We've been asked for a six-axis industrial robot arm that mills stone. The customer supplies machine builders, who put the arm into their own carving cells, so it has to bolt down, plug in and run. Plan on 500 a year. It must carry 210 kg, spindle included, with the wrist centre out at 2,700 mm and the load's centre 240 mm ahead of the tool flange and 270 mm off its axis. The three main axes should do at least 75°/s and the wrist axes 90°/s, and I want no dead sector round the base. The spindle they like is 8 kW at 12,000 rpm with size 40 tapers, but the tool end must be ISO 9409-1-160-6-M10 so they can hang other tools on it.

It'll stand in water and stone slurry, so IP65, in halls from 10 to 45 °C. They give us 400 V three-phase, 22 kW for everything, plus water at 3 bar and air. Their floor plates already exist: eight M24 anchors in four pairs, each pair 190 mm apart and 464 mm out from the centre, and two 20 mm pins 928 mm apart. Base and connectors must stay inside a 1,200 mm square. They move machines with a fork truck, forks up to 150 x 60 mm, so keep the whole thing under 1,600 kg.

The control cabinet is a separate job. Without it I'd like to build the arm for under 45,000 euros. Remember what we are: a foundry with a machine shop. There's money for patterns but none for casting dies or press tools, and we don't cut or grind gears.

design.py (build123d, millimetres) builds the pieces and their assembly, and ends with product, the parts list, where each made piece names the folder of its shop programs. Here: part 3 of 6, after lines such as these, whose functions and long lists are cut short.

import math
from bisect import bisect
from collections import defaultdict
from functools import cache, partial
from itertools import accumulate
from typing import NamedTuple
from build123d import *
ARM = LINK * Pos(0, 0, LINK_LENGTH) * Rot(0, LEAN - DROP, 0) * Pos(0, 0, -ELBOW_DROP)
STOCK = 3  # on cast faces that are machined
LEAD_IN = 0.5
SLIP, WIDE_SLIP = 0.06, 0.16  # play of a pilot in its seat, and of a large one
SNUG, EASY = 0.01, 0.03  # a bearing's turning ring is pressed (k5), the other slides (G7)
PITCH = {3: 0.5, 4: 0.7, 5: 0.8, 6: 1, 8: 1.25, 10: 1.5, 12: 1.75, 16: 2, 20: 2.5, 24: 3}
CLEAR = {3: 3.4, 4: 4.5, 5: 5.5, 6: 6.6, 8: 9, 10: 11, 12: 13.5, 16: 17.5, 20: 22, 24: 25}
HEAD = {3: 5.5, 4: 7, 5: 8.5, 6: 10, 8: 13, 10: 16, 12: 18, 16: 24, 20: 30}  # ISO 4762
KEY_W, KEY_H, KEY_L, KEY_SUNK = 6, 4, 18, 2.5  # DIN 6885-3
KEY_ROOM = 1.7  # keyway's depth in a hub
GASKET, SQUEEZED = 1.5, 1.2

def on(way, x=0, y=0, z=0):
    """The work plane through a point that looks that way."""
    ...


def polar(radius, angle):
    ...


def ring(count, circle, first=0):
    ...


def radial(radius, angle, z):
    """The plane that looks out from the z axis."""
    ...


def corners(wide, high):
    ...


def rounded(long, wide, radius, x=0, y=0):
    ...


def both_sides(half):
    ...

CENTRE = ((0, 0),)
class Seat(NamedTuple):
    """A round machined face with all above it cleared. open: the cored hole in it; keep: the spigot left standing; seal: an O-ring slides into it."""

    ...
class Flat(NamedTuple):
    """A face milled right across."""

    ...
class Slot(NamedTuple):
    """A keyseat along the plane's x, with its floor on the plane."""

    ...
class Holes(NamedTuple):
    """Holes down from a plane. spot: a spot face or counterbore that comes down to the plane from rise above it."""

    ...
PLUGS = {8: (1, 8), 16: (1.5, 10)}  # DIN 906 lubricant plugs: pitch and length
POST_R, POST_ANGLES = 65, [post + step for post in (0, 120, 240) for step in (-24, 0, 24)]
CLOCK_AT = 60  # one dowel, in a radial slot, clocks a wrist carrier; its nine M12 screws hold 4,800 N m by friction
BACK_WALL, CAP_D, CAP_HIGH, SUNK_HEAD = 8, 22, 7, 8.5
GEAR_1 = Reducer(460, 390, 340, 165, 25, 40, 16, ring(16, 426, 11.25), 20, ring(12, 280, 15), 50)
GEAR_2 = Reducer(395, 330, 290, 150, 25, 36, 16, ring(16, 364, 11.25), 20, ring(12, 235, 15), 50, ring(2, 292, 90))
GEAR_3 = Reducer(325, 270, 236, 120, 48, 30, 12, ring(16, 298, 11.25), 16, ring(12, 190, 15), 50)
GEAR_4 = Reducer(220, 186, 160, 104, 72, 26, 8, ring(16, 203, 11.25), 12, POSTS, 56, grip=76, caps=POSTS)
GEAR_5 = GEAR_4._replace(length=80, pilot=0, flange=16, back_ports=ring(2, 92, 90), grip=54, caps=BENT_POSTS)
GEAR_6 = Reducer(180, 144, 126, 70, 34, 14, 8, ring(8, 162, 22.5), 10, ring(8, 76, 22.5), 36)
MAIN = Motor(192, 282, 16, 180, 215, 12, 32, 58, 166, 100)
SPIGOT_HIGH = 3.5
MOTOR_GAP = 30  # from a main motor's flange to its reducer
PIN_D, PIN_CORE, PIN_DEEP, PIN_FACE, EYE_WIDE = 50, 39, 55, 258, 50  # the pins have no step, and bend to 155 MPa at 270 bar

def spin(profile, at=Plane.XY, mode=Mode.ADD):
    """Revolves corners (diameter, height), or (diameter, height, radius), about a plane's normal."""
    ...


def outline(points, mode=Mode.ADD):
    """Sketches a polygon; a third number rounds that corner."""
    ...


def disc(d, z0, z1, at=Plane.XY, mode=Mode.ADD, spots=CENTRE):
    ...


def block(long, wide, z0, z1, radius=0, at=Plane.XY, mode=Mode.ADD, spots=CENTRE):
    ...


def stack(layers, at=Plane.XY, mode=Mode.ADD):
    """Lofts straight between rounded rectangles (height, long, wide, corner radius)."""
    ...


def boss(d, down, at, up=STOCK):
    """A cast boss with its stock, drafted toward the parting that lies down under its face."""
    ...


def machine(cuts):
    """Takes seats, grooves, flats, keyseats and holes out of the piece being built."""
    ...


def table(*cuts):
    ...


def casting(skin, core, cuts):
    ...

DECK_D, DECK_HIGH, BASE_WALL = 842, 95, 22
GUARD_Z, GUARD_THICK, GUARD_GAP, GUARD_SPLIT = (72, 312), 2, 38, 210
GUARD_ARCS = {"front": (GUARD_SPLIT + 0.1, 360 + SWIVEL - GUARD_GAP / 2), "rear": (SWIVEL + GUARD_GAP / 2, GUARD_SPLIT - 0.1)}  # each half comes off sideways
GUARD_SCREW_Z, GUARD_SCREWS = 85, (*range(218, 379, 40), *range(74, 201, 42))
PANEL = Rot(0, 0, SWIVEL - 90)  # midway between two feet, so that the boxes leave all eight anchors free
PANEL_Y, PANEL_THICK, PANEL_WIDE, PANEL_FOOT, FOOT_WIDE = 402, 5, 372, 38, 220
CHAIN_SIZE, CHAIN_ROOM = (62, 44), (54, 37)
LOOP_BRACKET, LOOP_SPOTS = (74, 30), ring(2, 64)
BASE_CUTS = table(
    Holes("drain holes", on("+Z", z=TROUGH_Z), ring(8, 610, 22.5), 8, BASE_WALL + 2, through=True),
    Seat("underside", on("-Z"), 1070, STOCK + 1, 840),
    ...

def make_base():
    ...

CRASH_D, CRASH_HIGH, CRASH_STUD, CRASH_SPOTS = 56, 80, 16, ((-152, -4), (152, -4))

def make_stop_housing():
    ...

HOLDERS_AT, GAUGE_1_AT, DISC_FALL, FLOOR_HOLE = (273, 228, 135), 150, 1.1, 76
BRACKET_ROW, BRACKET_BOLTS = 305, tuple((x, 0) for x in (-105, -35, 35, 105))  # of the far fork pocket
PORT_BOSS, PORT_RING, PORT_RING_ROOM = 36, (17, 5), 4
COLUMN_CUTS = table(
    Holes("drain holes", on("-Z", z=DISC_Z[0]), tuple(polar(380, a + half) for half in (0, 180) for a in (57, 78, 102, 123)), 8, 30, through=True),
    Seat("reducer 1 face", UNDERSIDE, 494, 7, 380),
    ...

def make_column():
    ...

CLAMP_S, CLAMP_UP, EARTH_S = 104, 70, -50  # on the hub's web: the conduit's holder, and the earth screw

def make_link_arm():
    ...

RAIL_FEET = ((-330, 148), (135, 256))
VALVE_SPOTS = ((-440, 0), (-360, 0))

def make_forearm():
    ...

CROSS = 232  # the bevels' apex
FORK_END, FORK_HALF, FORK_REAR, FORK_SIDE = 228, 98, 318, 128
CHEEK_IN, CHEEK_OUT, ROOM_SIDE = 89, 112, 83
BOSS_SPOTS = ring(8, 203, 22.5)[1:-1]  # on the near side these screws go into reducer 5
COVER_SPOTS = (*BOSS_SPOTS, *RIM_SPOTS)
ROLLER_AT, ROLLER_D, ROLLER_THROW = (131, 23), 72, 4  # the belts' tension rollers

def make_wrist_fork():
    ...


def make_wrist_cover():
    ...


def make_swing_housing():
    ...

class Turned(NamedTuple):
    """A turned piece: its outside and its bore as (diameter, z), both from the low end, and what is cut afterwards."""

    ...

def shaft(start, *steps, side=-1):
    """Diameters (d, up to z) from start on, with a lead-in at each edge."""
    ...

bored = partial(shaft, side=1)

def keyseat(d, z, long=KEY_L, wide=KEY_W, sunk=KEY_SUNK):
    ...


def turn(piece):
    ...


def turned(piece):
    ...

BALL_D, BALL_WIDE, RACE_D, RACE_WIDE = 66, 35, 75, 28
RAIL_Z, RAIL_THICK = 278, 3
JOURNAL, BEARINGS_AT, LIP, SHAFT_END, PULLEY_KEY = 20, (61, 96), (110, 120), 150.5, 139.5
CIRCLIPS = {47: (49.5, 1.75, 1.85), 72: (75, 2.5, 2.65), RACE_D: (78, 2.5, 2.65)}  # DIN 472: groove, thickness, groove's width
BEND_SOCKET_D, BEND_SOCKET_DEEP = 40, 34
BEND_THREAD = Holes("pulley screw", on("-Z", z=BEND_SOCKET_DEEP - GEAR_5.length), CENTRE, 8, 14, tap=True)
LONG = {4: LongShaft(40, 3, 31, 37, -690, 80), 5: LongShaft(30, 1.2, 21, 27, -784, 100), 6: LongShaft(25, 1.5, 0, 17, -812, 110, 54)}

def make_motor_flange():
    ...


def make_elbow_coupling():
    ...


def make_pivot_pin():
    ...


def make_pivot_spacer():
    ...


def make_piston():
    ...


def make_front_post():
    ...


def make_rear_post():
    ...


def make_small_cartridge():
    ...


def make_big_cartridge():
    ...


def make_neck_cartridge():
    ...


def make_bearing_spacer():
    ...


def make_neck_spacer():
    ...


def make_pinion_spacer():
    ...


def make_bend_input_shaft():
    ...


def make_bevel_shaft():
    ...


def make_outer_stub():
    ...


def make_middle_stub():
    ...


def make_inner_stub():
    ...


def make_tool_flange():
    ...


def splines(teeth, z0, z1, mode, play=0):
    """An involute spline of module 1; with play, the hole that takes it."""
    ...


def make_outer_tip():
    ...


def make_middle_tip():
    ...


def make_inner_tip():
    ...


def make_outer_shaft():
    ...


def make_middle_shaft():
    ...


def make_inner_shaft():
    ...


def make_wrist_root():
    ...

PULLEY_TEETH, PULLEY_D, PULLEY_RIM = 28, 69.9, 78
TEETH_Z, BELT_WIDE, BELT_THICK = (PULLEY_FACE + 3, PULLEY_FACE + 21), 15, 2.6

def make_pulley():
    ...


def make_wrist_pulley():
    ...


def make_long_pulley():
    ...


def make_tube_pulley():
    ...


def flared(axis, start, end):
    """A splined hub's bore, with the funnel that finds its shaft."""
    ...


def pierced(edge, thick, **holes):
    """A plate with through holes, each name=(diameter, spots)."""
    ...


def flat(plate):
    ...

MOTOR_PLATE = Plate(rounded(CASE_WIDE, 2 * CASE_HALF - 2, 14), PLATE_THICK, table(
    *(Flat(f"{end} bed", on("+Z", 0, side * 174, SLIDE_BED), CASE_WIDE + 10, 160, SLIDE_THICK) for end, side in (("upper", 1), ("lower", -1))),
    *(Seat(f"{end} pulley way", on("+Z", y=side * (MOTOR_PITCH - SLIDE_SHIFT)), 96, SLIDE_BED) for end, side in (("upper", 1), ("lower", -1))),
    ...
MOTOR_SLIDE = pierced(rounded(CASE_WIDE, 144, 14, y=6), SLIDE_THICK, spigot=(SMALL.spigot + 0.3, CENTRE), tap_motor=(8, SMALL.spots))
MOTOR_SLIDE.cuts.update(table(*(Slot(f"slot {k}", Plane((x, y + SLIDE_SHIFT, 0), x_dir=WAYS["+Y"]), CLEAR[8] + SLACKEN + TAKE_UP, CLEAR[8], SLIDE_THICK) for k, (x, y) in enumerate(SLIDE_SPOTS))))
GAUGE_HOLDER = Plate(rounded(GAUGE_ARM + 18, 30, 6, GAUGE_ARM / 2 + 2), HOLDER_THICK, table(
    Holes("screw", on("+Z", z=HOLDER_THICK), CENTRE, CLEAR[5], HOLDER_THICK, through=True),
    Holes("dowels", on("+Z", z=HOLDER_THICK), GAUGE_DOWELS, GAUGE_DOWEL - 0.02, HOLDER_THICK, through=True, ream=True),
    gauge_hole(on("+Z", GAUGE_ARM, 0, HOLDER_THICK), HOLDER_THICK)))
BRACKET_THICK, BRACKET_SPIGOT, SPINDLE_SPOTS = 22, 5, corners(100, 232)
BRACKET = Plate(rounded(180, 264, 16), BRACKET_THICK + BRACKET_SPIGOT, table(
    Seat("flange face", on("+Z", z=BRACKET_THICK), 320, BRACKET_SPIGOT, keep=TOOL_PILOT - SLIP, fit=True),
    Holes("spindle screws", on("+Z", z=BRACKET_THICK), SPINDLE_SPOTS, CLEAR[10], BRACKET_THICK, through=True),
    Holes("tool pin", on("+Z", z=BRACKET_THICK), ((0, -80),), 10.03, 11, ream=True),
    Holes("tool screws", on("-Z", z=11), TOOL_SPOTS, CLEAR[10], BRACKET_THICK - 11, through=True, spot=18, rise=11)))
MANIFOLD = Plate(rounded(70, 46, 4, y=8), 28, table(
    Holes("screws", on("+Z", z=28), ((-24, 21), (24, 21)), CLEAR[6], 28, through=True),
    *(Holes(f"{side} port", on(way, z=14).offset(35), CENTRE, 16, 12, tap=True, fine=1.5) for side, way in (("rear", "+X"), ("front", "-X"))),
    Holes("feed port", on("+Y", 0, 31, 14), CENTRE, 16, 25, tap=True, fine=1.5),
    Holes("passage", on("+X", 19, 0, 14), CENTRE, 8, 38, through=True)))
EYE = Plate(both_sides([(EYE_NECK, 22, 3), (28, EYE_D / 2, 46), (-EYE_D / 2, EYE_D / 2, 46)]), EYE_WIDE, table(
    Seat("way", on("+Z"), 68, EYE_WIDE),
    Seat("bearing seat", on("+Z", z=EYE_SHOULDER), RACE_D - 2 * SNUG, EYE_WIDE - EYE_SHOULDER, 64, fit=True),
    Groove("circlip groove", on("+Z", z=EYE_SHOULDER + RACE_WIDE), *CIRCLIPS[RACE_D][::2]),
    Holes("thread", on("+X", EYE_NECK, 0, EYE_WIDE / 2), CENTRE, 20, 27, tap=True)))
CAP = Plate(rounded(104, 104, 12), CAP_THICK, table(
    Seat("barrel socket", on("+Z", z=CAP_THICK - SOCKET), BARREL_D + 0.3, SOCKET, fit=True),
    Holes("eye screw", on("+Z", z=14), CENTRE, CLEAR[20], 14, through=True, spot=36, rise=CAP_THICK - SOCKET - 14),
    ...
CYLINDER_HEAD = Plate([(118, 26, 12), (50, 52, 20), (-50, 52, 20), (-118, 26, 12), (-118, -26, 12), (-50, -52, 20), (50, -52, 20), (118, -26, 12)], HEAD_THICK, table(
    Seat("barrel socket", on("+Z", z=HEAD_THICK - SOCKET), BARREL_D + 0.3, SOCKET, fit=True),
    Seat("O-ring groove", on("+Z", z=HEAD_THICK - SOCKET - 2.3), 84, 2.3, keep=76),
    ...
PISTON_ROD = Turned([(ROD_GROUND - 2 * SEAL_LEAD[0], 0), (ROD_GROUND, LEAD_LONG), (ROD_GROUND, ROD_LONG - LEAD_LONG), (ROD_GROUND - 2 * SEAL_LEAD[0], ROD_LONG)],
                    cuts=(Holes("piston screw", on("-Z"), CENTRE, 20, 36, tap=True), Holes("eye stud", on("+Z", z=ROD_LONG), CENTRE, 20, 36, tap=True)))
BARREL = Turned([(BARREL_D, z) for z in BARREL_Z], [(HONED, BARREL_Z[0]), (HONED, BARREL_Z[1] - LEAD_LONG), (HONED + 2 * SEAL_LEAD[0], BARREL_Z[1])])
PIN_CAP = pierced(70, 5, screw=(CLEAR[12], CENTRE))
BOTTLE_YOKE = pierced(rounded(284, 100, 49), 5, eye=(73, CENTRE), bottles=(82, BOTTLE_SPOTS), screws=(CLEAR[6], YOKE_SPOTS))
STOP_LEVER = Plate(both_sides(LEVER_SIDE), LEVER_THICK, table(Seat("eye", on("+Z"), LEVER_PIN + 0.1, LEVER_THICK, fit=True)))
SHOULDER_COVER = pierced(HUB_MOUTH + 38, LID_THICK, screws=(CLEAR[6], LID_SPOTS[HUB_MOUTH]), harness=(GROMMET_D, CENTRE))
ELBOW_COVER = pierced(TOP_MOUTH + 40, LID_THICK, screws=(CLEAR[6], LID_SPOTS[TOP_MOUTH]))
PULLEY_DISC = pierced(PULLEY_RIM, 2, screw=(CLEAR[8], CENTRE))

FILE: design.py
POCKET_SIZE, POCKET_AT = (420, 190, 100, 5), (-25, 66)
POCKET_PLATE = pierced(rounded(310, 180, 10, y=32), 12, screws=(CLEAR[16], COLUMN_CUTS["fork pocket screws"].spots))
VALVE_AT, TERMINAL_AT, CLAMP_AT = (-400, 62), (-552, 5), -60
VALVE_PLATE = pierced(
    [(-600, -85, 10), (-335, -85, 10), (-335, 110, 10), (-470, 110, 10), (-490, 92, 10), (-600, 92, 10)], 5, screws=(CLEAR[8], VALVE_SPOTS),
    tap_valve=(5, tuple((VALVE_AT[0] + x, VALVE_AT[1]) for x in (-48, 48))), tap_box=(5, tuple((TERMINAL_AT[0], TERMINAL_AT[1] + y) for y in (-70, 70))),
    tap_clamp=(5, tuple((VALVE_AT[0] + x, CLAMP_AT) for x in (-40, 40))))

# Junction boxes, z out from the connector panel
BOX_SIDE, BOX_HIGH, BOX_WALL, BOX_FLOOR, BOX_Z, BOX_X = 180, 100, 6, 8, 205, 94
BOX_SPOTS, BOX_HOLE, BOX_HOLE_D, BOX_LID_SPOTS = ((55, 55), (-55, 55), (-35, -50), (35, -50)), (0, 50), 56, corners(156, 156)
BOARD_SIZE, BOARD_AT, BOARD_Z, BOARD_SPOTS = (132, 92, 1.6), (0, -28), 22, corners(122, 82)
BOX_CUTS = table(
    Flat("back", on("-Z"), BOX_SIDE + 4, BOX_SIDE + 4, STOCK + 1),
    Flat("rim", on("+Z", z=BOX_HIGH), BOX_SIDE + 4, BOX_SIDE + 4, STOCK + 1),
    Holes("panel screws", on("+Z", z=BOX_FLOOR - 2), BOX_SPOTS, CLEAR[5], BOX_FLOOR - 2, through=True, spot=21, rise=3),
    Holes("earth screw", on("+Z", 0, -60, BOX_FLOOR - 2), CENTRE, 5, BOX_FLOOR - 2, tap=True, through=True, spot=21, rise=3),
    Holes("board screws", on("+Z", *BOARD_AT, BOARD_Z), BOARD_SPOTS, 3, 8, tap=True, spot=21, rise=4),
    Holes("lid screws", on("+Z", z=BOX_HIGH), BOX_LID_SPOTS, 5, 14, tap=True))
SOCKET_D, SOCKET_AT, SOCKET_SPOTS = 80, (0, 30), corners(80, 80)
BOX_LID = pierced(rounded(BOX_SIDE, BOX_SIDE, 14), 5, screws=(CLEAR[5], BOX_LID_SPOTS), socket=(SOCKET_D + 1, (SOCKET_AT,)),
                  tap_socket=(5, tuple((x, y + SOCKET_AT[1]) for x, y in SOCKET_SPOTS)), fitting=(12.5, ((-45, -40),)))
BOARD = pierced(rounded(*BOARD_SIZE[:2], 2), BOARD_SIZE[2], screws=(3.2, BOARD_SPOTS))


def make_motor_plate():
    return flat(MOTOR_PLATE)


def make_motor_slide():
    return flat(MOTOR_SLIDE)


def make_gauge_holder():
    return flat(GAUGE_HOLDER)


def make_spindle_bracket():
    return flat(BRACKET)


def make_coolant_manifold():
    return flat(MANIFOLD)


def make_cylinder_eye():
    return flat(EYE)


def make_cylinder_cap():
    return flat(CAP)


def make_cylinder_head():
    return flat(CYLINDER_HEAD)


def make_cylinder_barrel():
    return turned(BARREL)


def make_pin_cap():
    return flat(PIN_CAP)


def make_bottle_yoke():
    return flat(BOTTLE_YOKE)


def make_stop_lever():
    return flat(STOP_LEVER)


def make_piston_rod():
    return turned(PISTON_ROD)


def make_shoulder_cover():
    return flat(SHOULDER_COVER)


def make_elbow_cover():
    return flat(ELBOW_COVER)


def make_pulley_disc():
    return flat(PULLEY_DISC)


def make_pocket_plate():
    return flat(POCKET_PLATE)


def make_valve_plate():
    return flat(VALVE_PLATE)


def make_box_lid():
    return flat(BOX_LID)


def make_resolver_board():
    return flat(BOARD)


class Gasket(NamedTuple):
    """Rubber sheet: the corners of its edge and of its window, and its screws"""

    edge: list
    window: list
    spots: tuple


COVER_GASKET = Gasket(both_sides([(FORK_REAR - 1, FORK_HALF - 1, 54), (58, FORK_HALF - 1, 2), (30, FORK_END / 2 - 1, 110), (1 - FORK_END / 2, FORK_END / 2 - 1, FORK_END / 2 - 2)]),
                      rounded(CROSS + 148, 148, 73, CROSS / 2), COVER_SPOTS)
BOX_INSIDE = BOX_SIDE / 2 - BOX_WALL
LID_GASKET = Gasket(BOX_LID.edge, both_sides([(BOX_INSIDE, 58, 5), (58, BOX_INSIDE, 5), (-58, BOX_INSIDE, 5), (-BOX_INSIDE, 58, 5)]), BOX_LID_SPOTS)


def gasket(shape):
    with BuildPart() as sheet:
        with BuildSketch() as plan:
            outline(shape.edge)
            outline(shape.window, Mode.SUBTRACT)
        extrude(plan.sketch, GASKET, dir=(0, 0, 1))
        disc(CLEAR[5], 0, GASKET, mode=Mode.SUBTRACT, spots=shape.spots)
    return sheet.part


def make_cover_gasket():
    return gasket(COVER_GASKET)


def make_lid_gasket():
    return gasket(LID_GASKET)


def make_fork_pocket():
    long, wide, high, wall = POCKET_SIZE
    with BuildPart() as tube:
        with BuildSketch(Plane.YZ):
            RectangleRounded(high, wide, 2 * wall)
            RectangleRounded(high - 2 * wall, wide - 2 * wall, wall, mode=Mode.SUBTRACT)
        extrude(amount=long / 2, both=True)
    return tube.part


@cache
def box_skin():
    with BuildPart() as skin:
        stack([(-STOCK, BOX_SIDE - 5, BOX_SIDE - 5, 11.5), (BOX_HIGH + STOCK, BOX_SIDE, BOX_SIDE, 14)])
    return skin.part


@cache
def box_core():
    inside = BOX_SIDE - 2 * BOX_WALL
    with BuildPart() as core:
        stack([(BOX_FLOOR, inside - 5, inside - 5, 8), (BOX_HIGH + STOCK, inside, inside, 10)])
        fillet(core.edges().group_by(Axis.Z)[0], 3)
        block(30, 30, 0, BOX_HIGH + 10, 7, mode=Mode.SUBTRACT, spots=corners(172, 172))
        for x, y in BOARD_SPOTS:
            spin([(0, 0), (12, 0), (7, BOARD_Z + 2), (0, BOARD_Z + 2)], on("+Z", x + BOARD_AT[0], y + BOARD_AT[1]), Mode.SUBTRACT)
        boss(BOX_HOLE_D - 2, BOX_FLOOR + 2, on("-Z", *BOX_HOLE), up=25)
    return core.part


def make_junction_box():
    return casting(box_skin(), box_core(), BOX_CUTS)


# ---------------------------------------------------------------- bent and rolled sheet
HATCH_AT, HATCH_ARC, HATCH_Z = 318, 16, (100, 226)
HATCH_SCREWS = [(HATCH_AT + a, z) for a in (-6.5, 6.5) for z in (HATCH_Z[0] + 11, HATCH_Z[1] - 11)]
GUARD_R = DECK_D / 2
INLETS = {"water": (4, 140), "air": (4, 185)}  # clear of the junction boxes

GUARD_HOLES = tuple(Holes(name, radial(GUARD_R + GUARD_THICK, a, z), CENTRE, d, 4, through=True, rise=1)
                    for name, d, places in (("deck screw", CLEAR[6], [(a, GUARD_SCREW_Z) for a in GUARD_SCREWS]), ("rivet nut", 6, HATCH_SCREWS), ("inlet", 16.5, INLETS.values()))
                    for a, z in places)
HATCH_HOLES = tuple(Holes("screw", radial(GUARD_R + 2 * GUARD_THICK, a, z), CENTRE, CLEAR[4], 4, through=True, rise=1) for a, z in HATCH_SCREWS)
HATCH_LAP = 3, 20  # degrees and millimetres by which the hatch overlaps its opening
PANEL_BEND, PANEL_TOP, PANEL_WING = 6, 304, 112
FAR_BRACKET, FAR_FOOT, FAR_THICK, FAR_BEND = (260, 262), (-48, 42), 15, 27  # wide and high; from its bolts to toe and web
FAR_HOLES = Holes("bolts", on("+Z", z=FAR_THICK), BRACKET_BOLTS, CLEAR[16], FAR_THICK, through=True)
RAIL_X, RAIL_WIDE, RAIL_DEEP, RAIL_BEND = (-620, 240), 120, (46, 22), 4
HOLDER_X, HOLDER_SPOTS = -530, ((-76, 0), (76, 0))


def shell(radius, middle, arc, z0, z1, thick=GUARD_THICK, mode=Mode.ADD):
    """A rolled band about axis 1."""
    with BuildSketch(Plane.XZ.rotated((0, 0, middle - arc / 2))) as wall:
        outline([(radius, z0), (radius + thick, z0), (radius + thick, z1), (radius, z1)])
    revolve(wall.sketch.faces(), Axis.Z, arc, mode=mode)


def guard_half(name):
    """The middle and the arc of a half of the guard, and the holes in it."""
    start, end = GUARD_ARCS[name]
    middle, arc = (start + end) / 2, end - start
    return middle, arc, [hole for hole in GUARD_HOLES if hole.at.z_dir.get_angle(Vector(polar(1, middle))) < arc / 2]


def make_cable_guard():
    middle, arc, holes = guard_half("front")
    with BuildPart() as guard:
        shell(GUARD_R, middle, arc, *GUARD_Z)
        shell(GUARD_R - 1, HATCH_AT, HATCH_ARC - 2 * HATCH_LAP[0], HATCH_Z[0] + HATCH_LAP[1], HATCH_Z[1] - HATCH_LAP[1], GUARD_THICK + 2, Mode.SUBTRACT)
        machine(holes)
    return guard.part


def make_rear_guard():
    middle, arc, holes = guard_half("rear")
    with BuildPart() as guard:
        shell(GUARD_R, middle, arc, *GUARD_Z)
        machine(holes)
    return guard.part


def make_pocket_bracket():
    (wide, high), (toe, web) = FAR_BRACKET, FAR_FOOT
    with BuildPart() as bracket:
        with BuildSketch(Plane.YZ):
            outline([(toe, 0), (web + FAR_THICK, 0, FAR_BEND + FAR_THICK), (web + FAR_THICK, high), (web, high), (web, FAR_THICK, FAR_BEND), (toe, FAR_THICK)])
        extrude(amount=wide / 2, both=True)
        machine([FAR_HOLES])
    return bracket.part


def make_guard_hatch():
    with BuildPart() as hatch:
        shell(GUARD_R + GUARD_THICK, HATCH_AT, HATCH_ARC, *HATCH_Z)
        machine(HATCH_HOLES)
    return hatch.part


BOX_SEATS = [on("+Y", x, PANEL_Y + PANEL_THICK, BOX_Z) for x in (BOX_X, -BOX_X)]
BOXES = [Plane(PANEL * at.location) for at in BOX_SEATS]
PANEL_HOLES = (*(Holes("box screws", at, BOX_SPOTS, 5, PANEL_THICK, tap=True, through=True) for at in BOX_SEATS),
               *(Holes("harness", at, (BOX_HOLE,), BOX_HOLE_D + 2, PANEL_THICK, through=True) for at in BOX_SEATS),
               Holes("foot screws", Plane(PANEL.inverse() * BASE_CUTS["panel screws"].at.offset(PANEL_THICK).location), BASE_CUTS["panel screws"].spots, CLEAR[8], PANEL_THICK, through=True))


def make_connector_panel():
    front, back, top = PANEL_Y, PANEL_Y + PANEL_THICK, DECK_HIGH + PANEL_THICK
    with BuildPart() as panel:
        with BuildSketch(Plane.YZ):
            outline([(front - PANEL_FOOT, DECK_HIGH), (back, DECK_HIGH, PANEL_BEND + PANEL_THICK), (back, PANEL_TOP), (front, PANEL_TOP), (front, top, PANEL_BEND), (front - PANEL_FOOT, top)])
        extrude(amount=PANEL_WIDE / 2, both=True)
        block(PANEL_WIDE - FOOT_WIDE, 3 * PANEL_FOOT, DECK_HIGH, PANEL_WING, mode=Mode.SUBTRACT, spots=((PANEL_WIDE / 2, front), (-PANEL_WIDE / 2, front)))
        machine(PANEL_HOLES)
    return panel.part


RAIL_HOLES = (Holes("posts", on("+Z", z=RAIL_Z), tuple((x, 0) for x, _ in RAIL_FEET), CLEAR[10], RAIL_THICK, through=True),
              Holes("holder", on("+Z", HOLDER_X, 0, RAIL_Z), HOLDER_SPOTS, CLEAR[6], RAIL_THICK, through=True),
              Holes("conduit holders", on("-Y", 0, -RAIL_WIDE / 2, RAIL_Z - 30), ((-300, 0), (-150, 0)), CLEAR[8], RAIL_THICK, through=True))
RAIL_STEP = (-40, 60)  # where the flanges rise to clear the tower


def make_hose_rail():
    half, low, under = RAIL_WIDE / 2, RAIL_Z - RAIL_DEEP[0], RAIL_Z - RAIL_THICK
    with BuildPart() as rail:
        with BuildSketch(Plane.YZ.offset(RAIL_X[0])):
            side = [(half - RAIL_THICK, under, RAIL_BEND), (half - RAIL_THICK, low), (half, low), (half, RAIL_Z, RAIL_BEND + RAIL_THICK)]
            outline([*side, *((-p[0], *p[1:]) for p in side[::-1])])
        extrude(amount=RAIL_X[1] - RAIL_X[0], dir=(1, 0, 0))
        with BuildSketch(Plane.XZ):
            outline([(RAIL_STEP[0], low), (RAIL_X[1], low), (RAIL_X[1], RAIL_Z - RAIL_DEEP[1]), (RAIL_STEP[1], RAIL_Z - RAIL_DEEP[1])])
        extrude(amount=RAIL_WIDE, both=True, mode=Mode.SUBTRACT)
        machine(RAIL_HOLES)
    return rail.part


# ---------------------------------------------------------------- bought parts
def revolved(profile):
    with BuildPart() as part:
        spin(profile)
    return part.part


def sleeve(bore, d, z0, z1):
    return revolved([(bore, z0), (d, z0), (d, z1), (bore, z1)])


def hexagon(flats, z0, z1, at=Plane.XY, mode=Mode.ADD):
    with BuildSketch(at.offset(z0)) as plan:
        RegularPolygon(flats / 2, 6, major_radius=False)
    extrude(plan.sketch, z1 - z0, dir=at.z_dir, mode=mode)


HEX_KEY = {3: 2.5, 4: 3, 5: 4, 6: 5, 8: 6, 10: 8, 12: 10, 16: 14, 20: 17}
BUTTON = {4: (7.6, 2.2, 2.5), 6: (10.5, 3.3, 4), 8: (14, 4.4, 5)}


def shank(d, length):
    tip = min(0.6, 0.12 * d)
    return [(0, -length), (d - 2 * tip, -length), (d, tip - length), (d, 0)]


def cap_screw(d, length):
    with BuildPart() as screw:
        spin([*shank(d, length), (HEAD[d], 0), (HEAD[d], 0.9 * d), (HEAD[d] - 0.18 * d, d), (0, d)])
        hexagon(HEX_KEY[d], 0.45 * d, d, mode=Mode.SUBTRACT)
    return screw.part


def button_screw(d, length):
    head, high, key = BUTTON[d]
    with BuildPart() as screw:
        spin([*shank(d, length), (head, 0), (head, 0.15 * high), (0.9 * head, 0.4 * high), (0.48 * head, high), (0, high)])
        hexagon(key, 0.4 * high, high, mode=Mode.SUBTRACT)
    return screw.part


def grub_screw(d, length):
    with BuildPart() as screw:
        spin([*shank(d, length), (0, 0)])
        hexagon(d / 2, -0.39 * d, 0, mode=Mode.SUBTRACT)
    return screw.part


def hex_bolt(d, length, flats, high):
    with BuildPart() as bolt:
        spin([*shank(d, length), (0, 0)])
        hexagon(flats, 0, high)
    return bolt.part


def grommet(bore, d, long):
    return revolved([(bore, -3), (d + 7, -3), (d + 7, 0), (d, 0), (d, long), (d + 7, long), (d + 5, long + 3), (bore, long + 3)])


def slanted_grommet(bore, d, wall, slant):
    """A grommet as it lies in a wall that is not square to its hole."""
    with BuildPart() as part:
        for outside, z0, z1 in ((d, -wall / 2, wall / 2), (d + 10, wall / 2, wall / 2 + 4), (d + 10, -wall / 2 - 4, -wall / 2)):
            with BuildPart():
                disc(outside, -d, d)
                block(2 * d, 2 * d, z0, z1, at=Plane(Rot(0, slant, 0)), mode=Mode.INTERSECT)
        disc(bore, -d, d, mode=Mode.SUBTRACT)
    return part.part


def nut(d, flats, high, collar=0):
    with BuildPart() as part:
        hexagon(flats, 0, high)
        disc(flats - 1, 0, high + collar)
        disc(d, 0, high + collar, mode=Mode.SUBTRACT)
    return part.part


def dowel(d, length):
    return revolved([(0, 0), (0.8 * d, 0), (d, d / 10), (d, length - d / 10), (0.8 * d, length), (0, length)])


def key(wide, high, long):
    with BuildPart() as part:
        with BuildSketch():
            SlotOverall(long, wide)
        extrude(amount=high)
    return part.part


def o_ring(bore, cord):
    with BuildPart() as part:
        Torus((bore + cord) / 2, cord / 2)
    return part.part


def lip_seal(bore, d, z0, z1):
    rise, wide = d - bore, z1 - z0
    return revolved([(bore + 0.2 * rise, z1), (d, z1), (d, z0), (d - 0.25 * rise, z0), (d - 0.25 * rise, z1 - 0.3 * wide), (bore + 0.4 * rise, z1 - 0.3 * wide),
                     (bore + 0.3 * rise, z0 + 0.1 * wide), (bore - 0.4, z0 + 0.1 * wide), (bore - 0.4, z0 + 0.35 * wide)])


BEARINGS = {"6204": (20, 47, 14), "6806": (30, 42, 7), "6910": (50, 72, 12), "6015": (75, 115, 20)}


def bearing_ring(name, outer):
    bore, d, wide = BEARINGS[name]
    split_at = bore + 0.32 * (d - bore) + 0.1 * outer
    race = [(split_at, 0), (split_at, 0.3 * wide), (split_at - 0.08 * (d - bore), wide / 2), (split_at, 0.7 * wide), (split_at, wide)]
    seat, edge = (d, d - 2 * LEAD_IN) if outer else (bore, bore + 2 * LEAD_IN)
    return revolved([*race, (edge, wide), (seat, wide - LEAD_IN), (seat, LEAD_IN), (edge, 0)])


def eye_bearing(outer):
    with BuildPart() as part:
        if outer:
            turn(Turned(shaft(-RACE_WIDE / 2, (RACE_D, RACE_WIDE / 2))))
            Sphere((BALL_D + EASY) / 2, mode=Mode.SUBTRACT)
        else:
            turn(Turned(shaft(-BALL_WIDE / 2, (RACE_D, BALL_WIDE / 2)), bored(-BALL_WIDE / 2, (PIN_D, BALL_WIDE / 2))))
            Sphere(BALL_D / 2, mode=Mode.INTERSECT)
    return part.part


def belt(centres):
    with BuildPart() as band:
        with BuildSketch():
            SlotCenterPoint((centres / 2, 0), (0, 0), PULLEY_D + 2 * BELT_THICK)
            SlotCenterPoint((centres / 2, 0), (0, 0), PULLEY_D, mode=Mode.SUBTRACT)
        extrude(amount=BELT_WIDE / 2, both=True)  # its teeth are left out
    return band.part


def wrist_belt():
    """The roller presses its back 50 in; the roller's throw takes up 3.8 of belt each way. Its teeth are left out"""
    roller = Vector(ROLLER_AT[0] + ROLLER_THROW, ROLLER_AT[1])
    with BuildPart() as band:
        with BuildSketch():
            for grow, mode in ((BELT_THICK, Mode.ADD), (0, Mode.SUBTRACT)):
                r, back, touches = PULLEY_D / 2 + grow, ROLLER_D / 2 + BELT_THICK - grow, []
                with BuildLine():
                    for centre, side in ((Vector(0, 0), 1), (Vector(CROSS, 0), -1)):
                        out = (roller - centre).normalized().rotate(Axis.Z, side * math.degrees(math.acos((r + back) / (roller - centre).length)))
                        touches.append(roller - out * back)
                        ThreePointArc(centre - Vector(0, r), centre - Vector(side * r, 0), centre + out * r)
                        Line(centre + out * r, touches[-1])
                    ThreePointArc(touches[0], roller - Vector(0, back), touches[1])
                    Line((0, -r), (CROSS, -r))
                make_face(mode=mode)
        extrude(amount=BELT_WIDE / 2, both=True)
    return band.part


def circlip(bore):
    d, thick, _ = CIRCLIPS[bore]
    with BuildPart() as clip:
        disc(d, -thick, 0)
        disc(0.9 * bore, -thick, 0, mode=Mode.SUBTRACT)
        block(bore / 2, bore / 4, -thick, 0, mode=Mode.SUBTRACT, spots=((bore / 2, 0),))
    return clip.part


def buffer_block(size, spots, screw, floor):
    with BuildPart() as buffer:
        block(*size[:2], 0, size[2], 6)
        fillet(buffer.edges().group_by(Axis.Z)[-1], 3)
        machine([Holes("screws", on("+Z", z=floor), spots, CLEAR[screw], floor, through=True, spot=HEAD[screw] + 2, rise=size[2])])
    return buffer.part


def crash_buffer():
    """Its tube is drawn solid"""
    with BuildPart() as buffer:
        spin([*shank(12, CRASH_STUD), (CRASH_D - 6, 0), (CRASH_D - 6, CRASH_HIGH - 8), (CRASH_D, CRASH_HIGH - 8), (CRASH_D, CRASH_HIGH, 2), (0, CRASH_HIGH)])
        hexagon(CRASH_D - 1, 0, 4)
    return buffer.part


def zero_gauge(reach):
    """With its cap on; the sprung pin stands 2 clear of the next link."""
    with BuildPart() as gauge:
        spin([(0, 2 - reach), (4, 4 - reach), (4, 7 - reach), (12, 7 - reach), (12, 0), (14, 0), (14, 10), (18, 10), (18, 24, 3), (0, 24)])
        hexagon(17, 0, 6)
    return gauge.part


ROLLER_SEAT = 26


def tension_roller():
    """On its eccentric foot, at the middle of its take-up. The roller is drawn fast to the foot"""
    low, high = (z - CHEEK_OUT for z in TEETH_Z)
    with BuildPart() as roller:
        hexagon(22, 0, low)
        disc(ROLLER_D, low, high, spots=((ROLLER_THROW, 0),))
        machine([Holes("screw", on("+Z", z=ROLLER_SEAT), CENTRE, CLEAR[8], ROLLER_SEAT, through=True, spot=15, rise=high - ROLLER_SEAT)])
    return roller.part


def races(gear):
    """A reducer's bearing bore, and the z of its seal and two main bearings."""
    wide = round(gear.length / 7)
    return gear.carrier + 0.6 * (gear.body - gear.carrier), (-6 - 0.6 * wide, -6), (-8 - 1.6 * wide, BACK_WALL + 3 - gear.length), wide


INPUT_SEAL = 16, 6  # larger than the input by, and wide
DRY_BEHIND = GEAR_3, GEAR_4, GEAR_5
FACE_RING = 148, 2


def reducer_case(gear):
    bore, _, (front, back), wide = races(gear)
    top, ring_in, wall = gear.flange - gear.seat, gear.carrier - 4, BACK_WALL - gear.length
    pilot = [(gear.body - SLIP - 2, -gear.length), (gear.body - SLIP, 1 - gear.length), (gear.body - SLIP, -gear.seat)] if gear.pilot else []
    nose = [(gear.body - SLIP, top), (gear.body - SLIP, -7), (gear.body - 2, -6)] if top < -6 else []
    with BuildPart() as case:
        spin([(gear.input + 0.1, -gear.length), *pilot, (gear.d - SLIP, -gear.seat), (gear.d - SLIP, top), *nose, (bore, -6), (bore, front),
              (ring_in, front), (ring_in, back + wide), (bore, back + wide), (bore, wall), (gear.input + 0.1, wall)])
        disc(CLEAR[gear.case_screw], -gear.seat, top, mode=Mode.SUBTRACT, spots=gear.case_spots)
        machine(gear.ports)
        for hole in () if gear.back_ports else gear.ports:
            floor, room = hole.at.offset(2 - hole.depth).origin, hole.at.z_dir * (ring_in / 2 - 3) - Vector(0, 0, gear.length / 2)
            disc(hole.d / 2 - 1, 0, (room - floor).length, Plane(floor, z_dir=room - floor), Mode.SUBTRACT)
        if gear.pilot:
            spin([(gear.body - 4.8, 8 - gear.length), (gear.body, 8 - gear.length), (gear.body, 12 - gear.length), (gear.body - 4.8, 12 - gear.length)], mode=Mode.SUBTRACT)
        if gear in DRY_BEHIND:
            disc(gear.input + INPUT_SEAL[0], -gear.length, INPUT_SEAL[1] - gear.length, mode=Mode.SUBTRACT)
        if gear.caps:
            heads = top - SUNK_HEAD if gear.pilot else -gear.length
            disc(14, heads, heads + SUNK_HEAD, mode=Mode.SUBTRACT, spots=gear.case_spots)
            disc(CAP_D, -gear.length, wall, mode=Mode.SUBTRACT, spots=gear.caps)
        if gear is GEAR_5:
            disc(5, -gear.length, 12 - gear.length, mode=Mode.SUBTRACT, spots=BOSS_SPOTS)
    return case.part


def reducer_carrier(gear):
    _, _, (front, back), wide = races(gear)
    d, end, hole, seal = gear.carrier - SLIP, BACK_WALL + 1 - gear.length, gear.input + 0.1, gear.input + INPUT_SEAL[0]
    centre = [(hole, -14), (seal, -14), (seal, 0)] if gear is GEAR_4 else [(hole, -17), (0, -17), (0, 0)]
    with BuildPart() as carrier:
        spin([*centre, (d - 2, 0), (d, -1), (d, front + 0.1), (d - 5, front + 0.1), (d - 5, back + wide - 0.1), (d, back + wide - 0.1), (d, end), (hole + 8, end), (hole + 8, end + 3.2), (hole, end + 3.2)])
        if gear.grip:
            machine([Holes("screws", on("-Z", z=-gear.grip), gear.out_spots, CLEAR[gear.out_screw], gear.grip, through=True, spot=HEAD[gear.out_screw] + 2, rise=-end - gear.grip),
                     Slot("dowel", Plane(Rot(0, 0, -CLOCK_AT) * Pos(POST_R, 0, -15)), 10, 8.1, 15),
                     Seat("O-ring", on("+Z", z=-1.5), FACE_RING[0] + 5, 1.5, keep=FACE_RING[0] - 0.6)])
        else:
            disc(gear.out_screw, -1.6 * gear.out_screw, 0, mode=Mode.SUBTRACT, spots=gear.out_spots)
    return carrier.part


def input_collar(gear):
    collar = BACK_WALL + 0.1 - gear.length
    return [(gear.input, collar), (gear.input + 7, collar), (gear.input + 7, collar + 4), (gear.input, collar + 4)]


def reducer_input(gear, nose, reach, bore, deep, key_wide, key_room):
    """The input gear: a keyed socket that reaches out of the reducer toward its shaft."""
    start, end = -gear.length - reach, -18
    neck = [(nose - 2, start), (nose, start + 1), (nose, -gear.length), (gear.input, -gear.length)] if nose < gear.input else [(nose, start)]
    with BuildPart() as pinion:
        spin([(bore, start + 1), (bore + 2, start), *neck, *input_collar(gear), (gear.input, end), (0, end), (0, start + deep), (bore, start + deep)])
        block(bore / 2, key_wide, start, start + deep, mode=Mode.SUBTRACT, spots=((bore / 4 + key_room, 0),))
        if gear is GEAR_5:
            machine([BEND_THREAD])
    return pinion.part


def hollow_input(gear):
    hub = [(d, -z) for d, z in flared(4, gear.length - 44, gear.length)]
    with BuildPart() as pinion:
        spin([*hub, (gear.input, -gear.length), *input_collar(gear), (gear.input, -6), (LONG[4].d, -6), (LONG[4].d, hub[0][1])])
        splines(LONG[4].teeth, -gear.length, hub[0][1], Mode.SUBTRACT, EASY)
    return pinion.part


SPIGOT_RING = 164, 4  # a main motor seals on the floor of its spigot's seat


def motor_rooms(motor):
    """Where bearings, stator, brake and resolver lie in a motor, each (bore, outside, from, to)."""
    at = lambda share: round(-share * motor.length)
    journal = motor.shaft + 5
    return {"front bearing": (journal + 0.05, 2 * journal, -14, -1), "stator": (motor.rotor + 1.5, motor.stator, at(0.62), at(0.11)),
            "brake": (journal + 1, 0.8 * motor.stator, at(0.78), at(0.66)), "rear bearing": (journal + 0.05, 2 * journal, at(0.8) - 13, at(0.8)),
            "resolver": (18, 52, at(0.97), at(0.89))}


def plug_d(motor, lead):
    return 26 if lead < 0 else 40 if motor is MAIN else 30


def plug_stem(d):
    return max(d - 10, 20)


def socket_at(motor, lead):
    """The mouth of a motor's power (lead 1) or resolver (lead -1) socket."""
    return Pos(motor.side / 2 + max(plug_d(motor, lead), 30) / 2, lead * 20, round(-0.7 * motor.length))


def motor_housing(motor):
    half, rooms, body = motor.side / 2, motor_rooms(motor), round(-0.84 * motor.length)
    with BuildPart() as housing:
        for side, cut, z0, z1 in ((half, 0.17, -motor.flange, 0), (half - 3, 0.36, round(0.76 * body), -motor.flange), (half - 1, 0.36, body, round(0.76 * body)),
                                  (half - 9, 0.45, 8 - motor.length, body)):
            with BuildSketch(Plane.XY.offset(z0)) as plan:
                Rectangle(2 * side, 2 * side)
                chamfer(plan.vertices(), cut * side)
                fillet(plan.vertices(), 5)
            extrude(amount=z1 - z0)
        chamfer(housing.edges().group_by(Axis.Z)[0], 3)
        if motor is MAIN:  # the end cap's raised field
            with BuildSketch(Plane.XY.offset(5 - motor.length)) as field:
                Rectangle(motor.side - 64, motor.side - 64)
                chamfer(field.vertices(), 26)
            extrude(amount=3)
        spin([(0, -motor.length), (58, -motor.length), (66, 8 - motor.length), (0, 8 - motor.length)])
        disc(motor.spigot - SLIP, 0, SPIGOT_HIGH)
        if motor is MAIN:
            machine([Seat("O-ring", on("+Z", z=1.8), SPIGOT_RING[0] + 9, 2, keep=SPIGOT_RING[0] - 1.6)])
        with BuildSketch(Plane.XY.offset(-motor.flange)):  # flutes for the flange screws
            with PolarLocations(motor.circle / 2 + 15, 4, 45):
                SlotCenterToCenter(30, HEAD[motor.screw] + 5)
        extrude(amount=-motor.length, mode=Mode.SUBTRACT)
        disc(CLEAR[motor.screw], -motor.flange, 0, mode=Mode.SUBTRACT, spots=motor.spots)
        disc(8, 5 - motor.length, 9 - motor.length, spots=ring(4, motor.side - 40))
        for lead in (1, -1):
            (x, y, z), stem = socket_at(motor, lead).position, plug_stem(plug_d(motor, lead))
            block(stem + 14, stem + 8, z - 28, z, 9, spots=((x - 3, y),))
            disc(stem, z - 10, z, mode=Mode.SUBTRACT, spots=((x, y),))
        disc(motor.shaft + 8, rooms["resolver"][3], SPIGOT_HIGH, mode=Mode.SUBTRACT)
        disc(0.7 * motor.stator, rooms["rear bearing"][3], rooms["front bearing"][2], mode=Mode.SUBTRACT)
        for _, d, z0, z1 in rooms.values():
            disc(d, z0, z1, mode=Mode.SUBTRACT)
    return housing.part


def motor_rotor(motor, feather, key_at):
    rooms, journal = motor_rooms(motor), motor.shaft + 5
    (*_, back, front), (*_, end, rear), nose = rooms["stator"], rooms["rear bearing"], rooms["front bearing"][2]
    with BuildPart() as rotor:
        turn(Turned(shaft(rooms["resolver"][2] + 1, (17, end), (journal, rear + 0.1), (journal + 0.8, rooms["brake"][3] + 1), (journal + 8, back), (motor.rotor, front),
                          (journal + 8, nose - 0.1), (journal, 4), (motor.shaft - 0.03, motor.shaft_length))))
        wide, high, long, sunk = feather
        add(keyseat(motor.shaft, key_at, sunk=sunk).at * key(wide, high, long))
    return rotor.part


PLUG_LONG = 56


def plug(d):
    return revolved([(0, -9), (plug_stem(d), -9), (plug_stem(d), 0), (d, 0), (d, 16), (d - 4, 17), (d - 4, 40), (d - 2, 41), (d - 2, 50), (d - 8, PLUG_LONG), (0, PLUG_LONG)])


def panel_socket():
    with BuildPart() as socket:
        block(96, 96, 0, 5, 8)
        spin([(0, -24), (SOCKET_D, -24), (SOCKET_D, 30), (SOCKET_D - 8, 30), (SOCKET_D - 8, 12), (0, 12)])
        block(5, 6, 12, 30, spots=((SOCKET_D / 2 - 5, 0),))
        disc(CLEAR[5], 0, 5, mode=Mode.SUBTRACT, spots=SOCKET_SPOTS)
        disc(4, 2, 12, mode=Mode.SUBTRACT, spots=(*ring(12, 56, 15), *ring(6, 28)))
    return socket.part


def fitting(thread, deep, flats, body, bore=0):
    """A part that is screwed in by its hexagon, with a round body above."""
    with BuildPart() as part:
        spin([*shank(thread, deep), *body])
        hexagon(flats, 0, 7)
        if bore:
            disc(bore, -deep, body[-1][1], mode=Mode.SUBTRACT)
    return part.part


def breather_filter():
    """The air comes in under the hood's skirt. The element is left out"""
    with BuildPart() as breather:
        spin([*shank(16, 10), (20, 0), (20, 14), (34, 14), (34, 44), (40, 44), (40, 12), (44, 12), (44, 50, 5), (0, 50)])
        hexagon(22, 0, 7)
        disc(11, -10, 40, mode=Mode.SUBTRACT)
        block(36, 8, 20, 38, mode=Mode.SUBTRACT)
    return breather.part


CONDUIT_D, CONDUIT_R, CONDUIT_Z = 58, 460, 372
HOLDERS = [COLUMN_CUTS[f"conduit holder {a}"].at for a in HOLDERS_AT]
HOLDER_EYE = HOLDERS[0].to_local_coords(Vector(*polar(CONDUIT_R, HOLDERS_AT[0]), CONDUIT_Z))
RAIL_HOLDERS = [ARM * RAIL_HOLES[2].at.location * Pos(spot) * Rot(0, 0, -90) for spot in RAIL_HOLES[2].spots]


def conduit_holder(out, up):
    with BuildPart() as holder:
        disc(28, 0, 12)
        block(up + 2, 24, 6, 12, spots=((up / 2 + 1, 0),))
        disc(CONDUIT_D + 16, -14, 14, on("+Y", out, 0, up))
        disc(CONDUIT_D + 2, -15, 15, on("+Y", out, 0, up), Mode.SUBTRACT)
        disc(CLEAR[8], 0, 12, mode=Mode.SUBTRACT)
    return holder.part


LOOP_GRIP, LUG_THICK = 39, 1.5


def loop_holder():
    high = CHAIN_SIZE[1]
    with BuildPart() as holder:
        block(*LOOP_BRACKET, 0, high, 3)
        block(*CHAIN_ROOM, -LOOP_BRACKET[1], LOOP_BRACKET[1], 1, on("+Y", z=high / 2), Mode.SUBTRACT)
        machine([Holes("screws", on("+Z", z=LOOP_GRIP), LOOP_SPOTS, CLEAR[5], LOOP_GRIP, through=True, spot=9, rise=high - LOOP_GRIP)])
    return holder.part


def link_holder():
    eye = on("+Y", z=CLAMP_UP)
    with BuildPart() as holder:
        disc(24, 0, CLAMP_UP)
        disc(CONDUIT_D + 16, -14, 14, eye)
        disc(CONDUIT_D + 2, -15, 15, eye, Mode.SUBTRACT)
        machine([Holes("screw", on("+Z", z=12), CENTRE, CLEAR[8], 12, through=True, spot=15, rise=2 * CLAMP_UP)])
    return holder.part


HOLDER_UP = 76


def hose_holder():
    with BuildPart() as holder:
        spin([(56, -50), (70, -62), (92, -62), (132, -26, 50), (132, 22, 50), (112, 40), (140, 62), (132, 66), (56, 36, 20)], on("+Y", z=HOLDER_UP))
        block(50, 44, 0, 20, 8)
        block(170, 44, 0, 6, 10)
        disc(CLEAR[6], 0, 6, mode=Mode.SUBTRACT, spots=HOLDER_SPOTS)
    return holder.part


def valve_block():
    with BuildPart() as valves:
        block(110, 70, 0, 6, 4)
        block(80, 76, 6, 36, 3)
        block(30, 44, 36, 66, 5, spots=((-20, 0), (20, 0)))
        disc(16, -50, 50, on("+Y", z=20), spots=((-20, 0), (20, 0)))
        disc(CLEAR[5], 0, 6, mode=Mode.SUBTRACT, spots=ring(2, 96))
    return valves.part


def terminal_box():
    with BuildPart() as box:
        block(84, 164, 0, 32, 14)
        fillet(box.edges().group_by(Axis.Z)[-1], 4)
        machine([Holes("screws", on("+Z", z=6), ring(2, 140, 90), CLEAR[5], 6, through=True, spot=11, rise=27)])
    return box.part


def hose_clamp():
    with BuildPart() as clamp:
        block(100, 24, 0, 6, 4)
        block(64, 24, 6, 36, 4)
        disc(14, -13, 13, on("+Y", z=20), Mode.SUBTRACT, ((-20, 0), (20, 0)))
        disc(CLEAR[5], 0, 6, mode=Mode.SUBTRACT, spots=ring(2, 80))
    return clamp.part


# Milling spindle, z up from axis 6, its mounting face toward +x.
SPINDLE_SIDE, SPINDLE_TOP, SPINDLE_NOSE, TOOL_TIP = 140, 262, -205, -365
MANIFOLD_AT = on("-Y", 30, -SPINDLE_SIDE / 2, -148)
SPINDLE_HOLES = (Holes("bracket", on("+X", SPINDLE_SIDE / 2), SPINDLE_SPOTS, 10, 20), Holes("manifold", MANIFOLD_AT, MANIFOLD.cuts["screws"].spots, 6, 14),
                 Holes("coolant valve", on("+Z", z=SPINDLE_TOP), ((-36, -20),), 16, 12, fine=1.5), Holes("unions", on("+Z", z=SPINDLE_TOP), ((34, -26), (4, 42)), 16, 12, fine=1.5),
                 Holes("plug", on("+Z", z=SPINDLE_TOP), ((30, 12),), 20, 10, fine=1))


def spindle_housing():
    with BuildPart() as housing:
        block(SPINDLE_SIDE, SPINDLE_SIDE, -142, 134)
        chamfer(housing.edges().filter_by(Axis.Z), 9)
        spin([(0, SPINDLE_NOSE), (84, SPINDLE_NOSE), (96, -196), (96, -168), (122, -160), (122, -142), (122, 134), (136, 134), (136, 212), (146, 214), (146, 234), (124, 238), (120, SPINDLE_TOP), (0, SPINDLE_TOP)])
        for angle in range(0, 360, 90):  # a vent on each side, and a slit beside it
            block(44, 30, 60, 80, 5, radial(0, angle, 166), Mode.SUBTRACT)
            block(7, 30, 60, 80, 3, radial(0, angle + 40, 166), Mode.SUBTRACT)
        for way in ("-Y", "+Y", "-X"):
            block(3, 220, SPINDLE_SIDE / 2 - 2, 80, 0, on(way, z=10), Mode.SUBTRACT)
        spin([(0, SPINDLE_NOSE), (60.1, SPINDLE_NOSE), (60.1, -120.1), (76, -120.1), (76, 90.1), (40.1, 90.1), (40.1, 132), (0, 132)], mode=Mode.SUBTRACT)
        machine(SPINDLE_HOLES)
    return housing.part


TAPER = [(44.45, SPINDLE_NOSE - 4), (25.4, SPINDLE_NOSE + 61.3)]  # ISO 7388-1 size 40, 7:24
DRAWBAR = (0, 0, SPINDLE_NOSE + 64), (0, 0, SPINDLE_NOSE + 36)


def spindle_shaft():
    (*_, root), (*_, tip) = DRAWBAR
    return revolved([(0, tip), (16, tip), (16, root), (TAPER[1][0], root), *TAPER[::-1], (60, TAPER[0][1]), (60, -120), (74, -120), (74, 90), (40, 90), (40, 130), (0, 130)])


def tool_holder():
    face = TAPER[0][1] - 3
    return revolved([(0, -240), (16, -240), (16, -282), (30, -282), (44, -272), (44, face - 16), (63.5, face - 16), (63.5, face - 11), (57, face - 8), (63.5, face - 5), (63.5, face),
                     (TAPER[0][0], face), *TAPER, (16, TAPER[1][1]), (16, TAPER[1][1] - 30), (0, TAPER[1][1] - 30)])


def ball_valve():
    with BuildPart() as valve:
        spin([*shank(16, 10), (24, 0), (24, 44, 4), (0, 44)])
        disc(20, -12, 34, on("-X", z=28))
        block(16, 4, 42, 128, 1.5)
    return valve.part


HOSE_LINK = 17
HOSE_TURNS = {"Rear": (0, 8, 18, 28, 40, 52, 64, 78, 94, 112, 132), "Front": (0, 24, 48, 66, 80, 94, 110)}


def hose_joints(side):
    """Where each bead of a jointed hose stands: it leaves along +z and curls toward +x."""
    place, places = Pos(0, 0, 12), []
    for angle in HOSE_TURNS[side]:
        places.append(Pos(place.position) * Rot(0, angle, 0))
        place = places[-1] * Pos(0, 0, HOSE_LINK)
    return places, place


def jointed_hose(side):
    with BuildPart() as hose:
        spin([*shank(16, 10), (16, 10), (0, 10)])
        hexagon(22, 0, 6)
        bead = revolved([(0, -6), (17, -6), (25, -1), (24, 4), (15, 12), (15, HOSE_LINK), (0, HOSE_LINK)])
        for k, place in enumerate(hose_joints(side)[0]):
            add(place * Rot(0, 0, 37 * k) * bead)
        disc(7, -10, 12, mode=Mode.SUBTRACT)
        for k, place in enumerate(hose_joints(side)[0]):
            disc(8 - k % 2, -2, HOSE_LINK + 2, Plane(place), Mode.SUBTRACT)
    return hose.part


def fan_nozzle():
    with BuildPart() as nozzle:
        spin([(0, 0), (22, 0), (27, 6), (25, 14), (14, 20), (0, 20)])
        stack([(12, 20, 14, 4), (44, 44, 10, 4)])
        disc(7, 0, 20, mode=Mode.SUBTRACT)
        stack([(16, 12, 8, 2), (44, 40, 6, 2)], mode=Mode.SUBTRACT)
    return nozzle.part


# ---------------------------------------------------------------- list of pieces
ORANGE, BLACK, DUSTY = "#e2601f paint", "black paint", "light grey paint"
IRON, ALLOY, LIGHT, SHEET, STEEL, TOUGH = "ductile iron", "aluminium A356", "aluminium 6061-T6", "mild steel S235", "steel C45", "alloy steel 42CrMo4"
WELDABLE = "structural steel S355"
PIECES, MAKERS = {}, {}


def thread(d, start, end, male=False, pitch=None):
    return {"male": male, "d": d, "pitch": pitch or PITCH[d], "from": list(start), "to": list(end)}


def threads(holes):
    return [thread(cut.d, *(cut.at.from_local_coords((x, y, z)) for z in (0, -cut.depth)), pitch=cut.pitch) for cut in holes for x, y in cut.spots]


def made(maker, material, finish, **more):
    folder = maker.__name__.removeprefix("make_")
    name = folder.replace("_", " ").capitalize()
    PIECES[name], MAKERS[name] = {"folder": folder, "material": material, "finish": finish, **more}, cache(maker)


def bought(name, sold_as, maker, *sizes, **more):
    PIECES[name], MAKERS[name] = {"bought": sold_as, **more}, cache(partial(maker, *sizes))

for makers, material, finish in (
    ((make_base, make_column, make_link_arm, make_swing_housing, make_stop_housing), IRON, ORANGE),
    ((make_forearm, make_wrist_root, make_wrist_fork, make_wrist_cover), ALLOY, ORANGE),
    ((make_junction_box,), ALLOY, BLACK),
    ((make_motor_plate,), LIGHT, ORANGE),
    ((make_box_lid,), LIGHT, BLACK),
    ((make_spindle_bracket, make_coolant_manifold), LIGHT, "aluminium"),
    ((make_shoulder_cover, make_elbow_cover, make_motor_slide), SHEET, ORANGE),
    ((make_cable_guard, make_rear_guard, make_fork_pocket, make_pocket_plate, make_pocket_bracket), SHEET, DUSTY),
    ((make_guard_hatch, make_connector_panel, make_hose_rail, make_bottle_yoke), SHEET, BLACK),
    ((make_valve_plate, make_pulley_disc, make_pin_cap, make_gauge_holder), SHEET, "zinc steel"),
    ((make_cylinder_eye, make_cylinder_cap, make_cylinder_head, make_front_post, make_rear_post), STEEL, BLACK),
    ((make_cylinder_barrel,), WELDABLE, BLACK),
    ((make_piston_rod,), "hardened shaft steel", "chrome"),
    ((make_small_cartridge, make_big_cartridge, make_neck_cartridge, make_bearing_spacer, make_neck_spacer), STEEL, "steel"),
    ((make_pulley, make_wrist_pulley, make_long_pulley, make_tube_pulley), STEEL, "blackened steel"),
    ((make_motor_flange, make_pivot_spacer), STEEL, "zinc steel"),
    ((make_stop_lever,), WELDABLE, "zinc steel"),
    ((make_piston,), IRON, "steel"),
    ((make_elbow_coupling, make_bend_input_shaft, make_bevel_shaft), TOUGH, "steel"),
    ((make_pivot_pin, make_tool_flange), TOUGH, "nickel"),
    ((make_cover_gasket, make_lid_gasket), "rubber NBR", "black rubber"),
    ((make_outer_shaft, make_middle_shaft, make_inner_shaft, make_outer_stub, make_middle_stub, make_inner_stub), WELDABLE, "steel"),
    ((make_outer_tip, make_middle_tip, make_inner_tip), WELDABLE, "steel"),
    ((make_resolver_board,), "FR4", "green"),
    ((make_pinion_spacer,), STEEL, "steel"),
):
    for maker in makers:
        made(maker, material, finish)
PIECES["Cylinder cap"]["threads"] = threads([CAP.cuts["tie rods"]])

FKM, NBR, EPDM = ({"material": f"rubber {compound}", "finish": "black rubber"} for compound in ("FKM", "NBR", "EPDM"))
POLYURETHANE = {"material": "TPU", "finish": "black plastic"}
MAIN_SOCKET = 47, MOTOR_GAP - 6, MAIN.shaft, 54, 10, 3.3
for label, gear, sold_as, socket, kilos in (
    ("Reducer 1", GEAR_1, "cycloidal reducer size 460, 210:1, 9000 N m, with main bearings", MAIN_SOCKET, (46, 78, 3)),
    ("Reducer 2", GEAR_2, "cycloidal reducer size 395, 215:1, 7000 N m, with main bearings", MAIN_SOCKET, (31, 57, 2)),
    ("Reducer 3", GEAR_3, "sealed cycloidal reducer size 325, 215:1, 4900 N m, with main bearings", MAIN_SOCKET, (18, 34, 1.1)),
    ("Reducer 4", GEAR_4, "sealed hollow cycloidal reducer size 220 x 104, 180:1, 1250 N m, main bearings for 4000 N m of tilt", None, (7, 10, 0.45)),
    ("Reducer 5", GEAR_5, "sealed cycloidal reducer size 220 x 80, 165:1, 1250 N m, with main bearings", (GEAR_5.input, 0, BEND_SOCKET_D, BEND_SOCKET_DEEP, KEY_W, KEY_ROOM), (5.3, 8, 0.35)),
    ("Reducer 6", GEAR_6, "cycloidal reducer size 180, 100:1, 650 N m, with main bearings", (GEAR_6.input, -2.5, JOURNAL, 22, KEY_W, KEY_ROOM), (3, 5.3, 0.2)),
):
    race, seal_z, _, race_wide = races(gear)
    tapped = [Holes("", on("-Z", z=-gear.length), BOSS_SPOTS, 5, 12)] if gear is GEAR_5 else []
    output = [] if gear.grip else [Holes("", Plane.XY, gear.out_spots, gear.out_screw, 1.6 * gear.out_screw)]
    bought(f"{label} case", sold_as, reducer_case, gear, finish=ORANGE if gear is GEAR_4 else "blackened steel", material="steel", grams=kilos[0] * 1000, threads=threads([*tapped, *gear.ports]))
    bought(f"{label} carrier", sold_as, reducer_carrier, gear, finish="steel", material="steel", grams=kilos[1] * 1000, threads=threads(output))
    bought(f"{label} input", sold_as, *((reducer_input, gear, *socket) if socket else (hollow_input, gear)), finish="steel", material="steel")
    bought(f"{label} main bearing", sold_as, sleeve, gear.carrier, race, 0, race_wide, finish="steel", material="steel", grams=kilos[2] * 1000)
    bought(f"{label} lip seal", sold_as, lip_seal, gear.carrier - SLIP, race, *seal_z, **FKM)  # it runs on the carrier's hardened and ground rim
    if gear.pilot:
        bought(f"{label} O-ring", sold_as, o_ring, gear.body - 4.8, 3, **FKM)
    if gear in DRY_BEHIND:
        bought(f"{label} input seal", sold_as, lip_seal, gear.input, gear.input + INPUT_SEAL[0], INPUT_SEAL[1], 0, **FKM)
PIECES["Reducer 5 input"]["threads"] = threads([BEND_THREAD])
for name, sizes in (("Carrier seal", FACE_RING), ("Grease port seal", PORT_RING)):
    bought(name, "O-ring {}x{} NBR 70".format(*sizes), o_ring, *sizes, **NBR)
for name, d, high in (("Sealing cap", CAP_D, CAP_HIGH), ("Pinion cap", JOURNAL, 4)):
    bought(name, f"rubber-covered steel sealing cap {d}x{high}", revolved, [(0, 0), (d + 0.2, 0), (d + 0.2, -high), (d - 3, -high), (d - 3, -1.5), (0, -1.5)], **NBR)
for d, (pitch, length) in PLUGS.items():
    bought(f"Lubricant plug M{d}", f"taper screw plug DIN 906 M{d}x{pitch}", grub_screw, d, length, finish="zinc steel", material="steel", threads=[thread(d, (0, 0, 0), (0, 0, -length), True, pitch)])
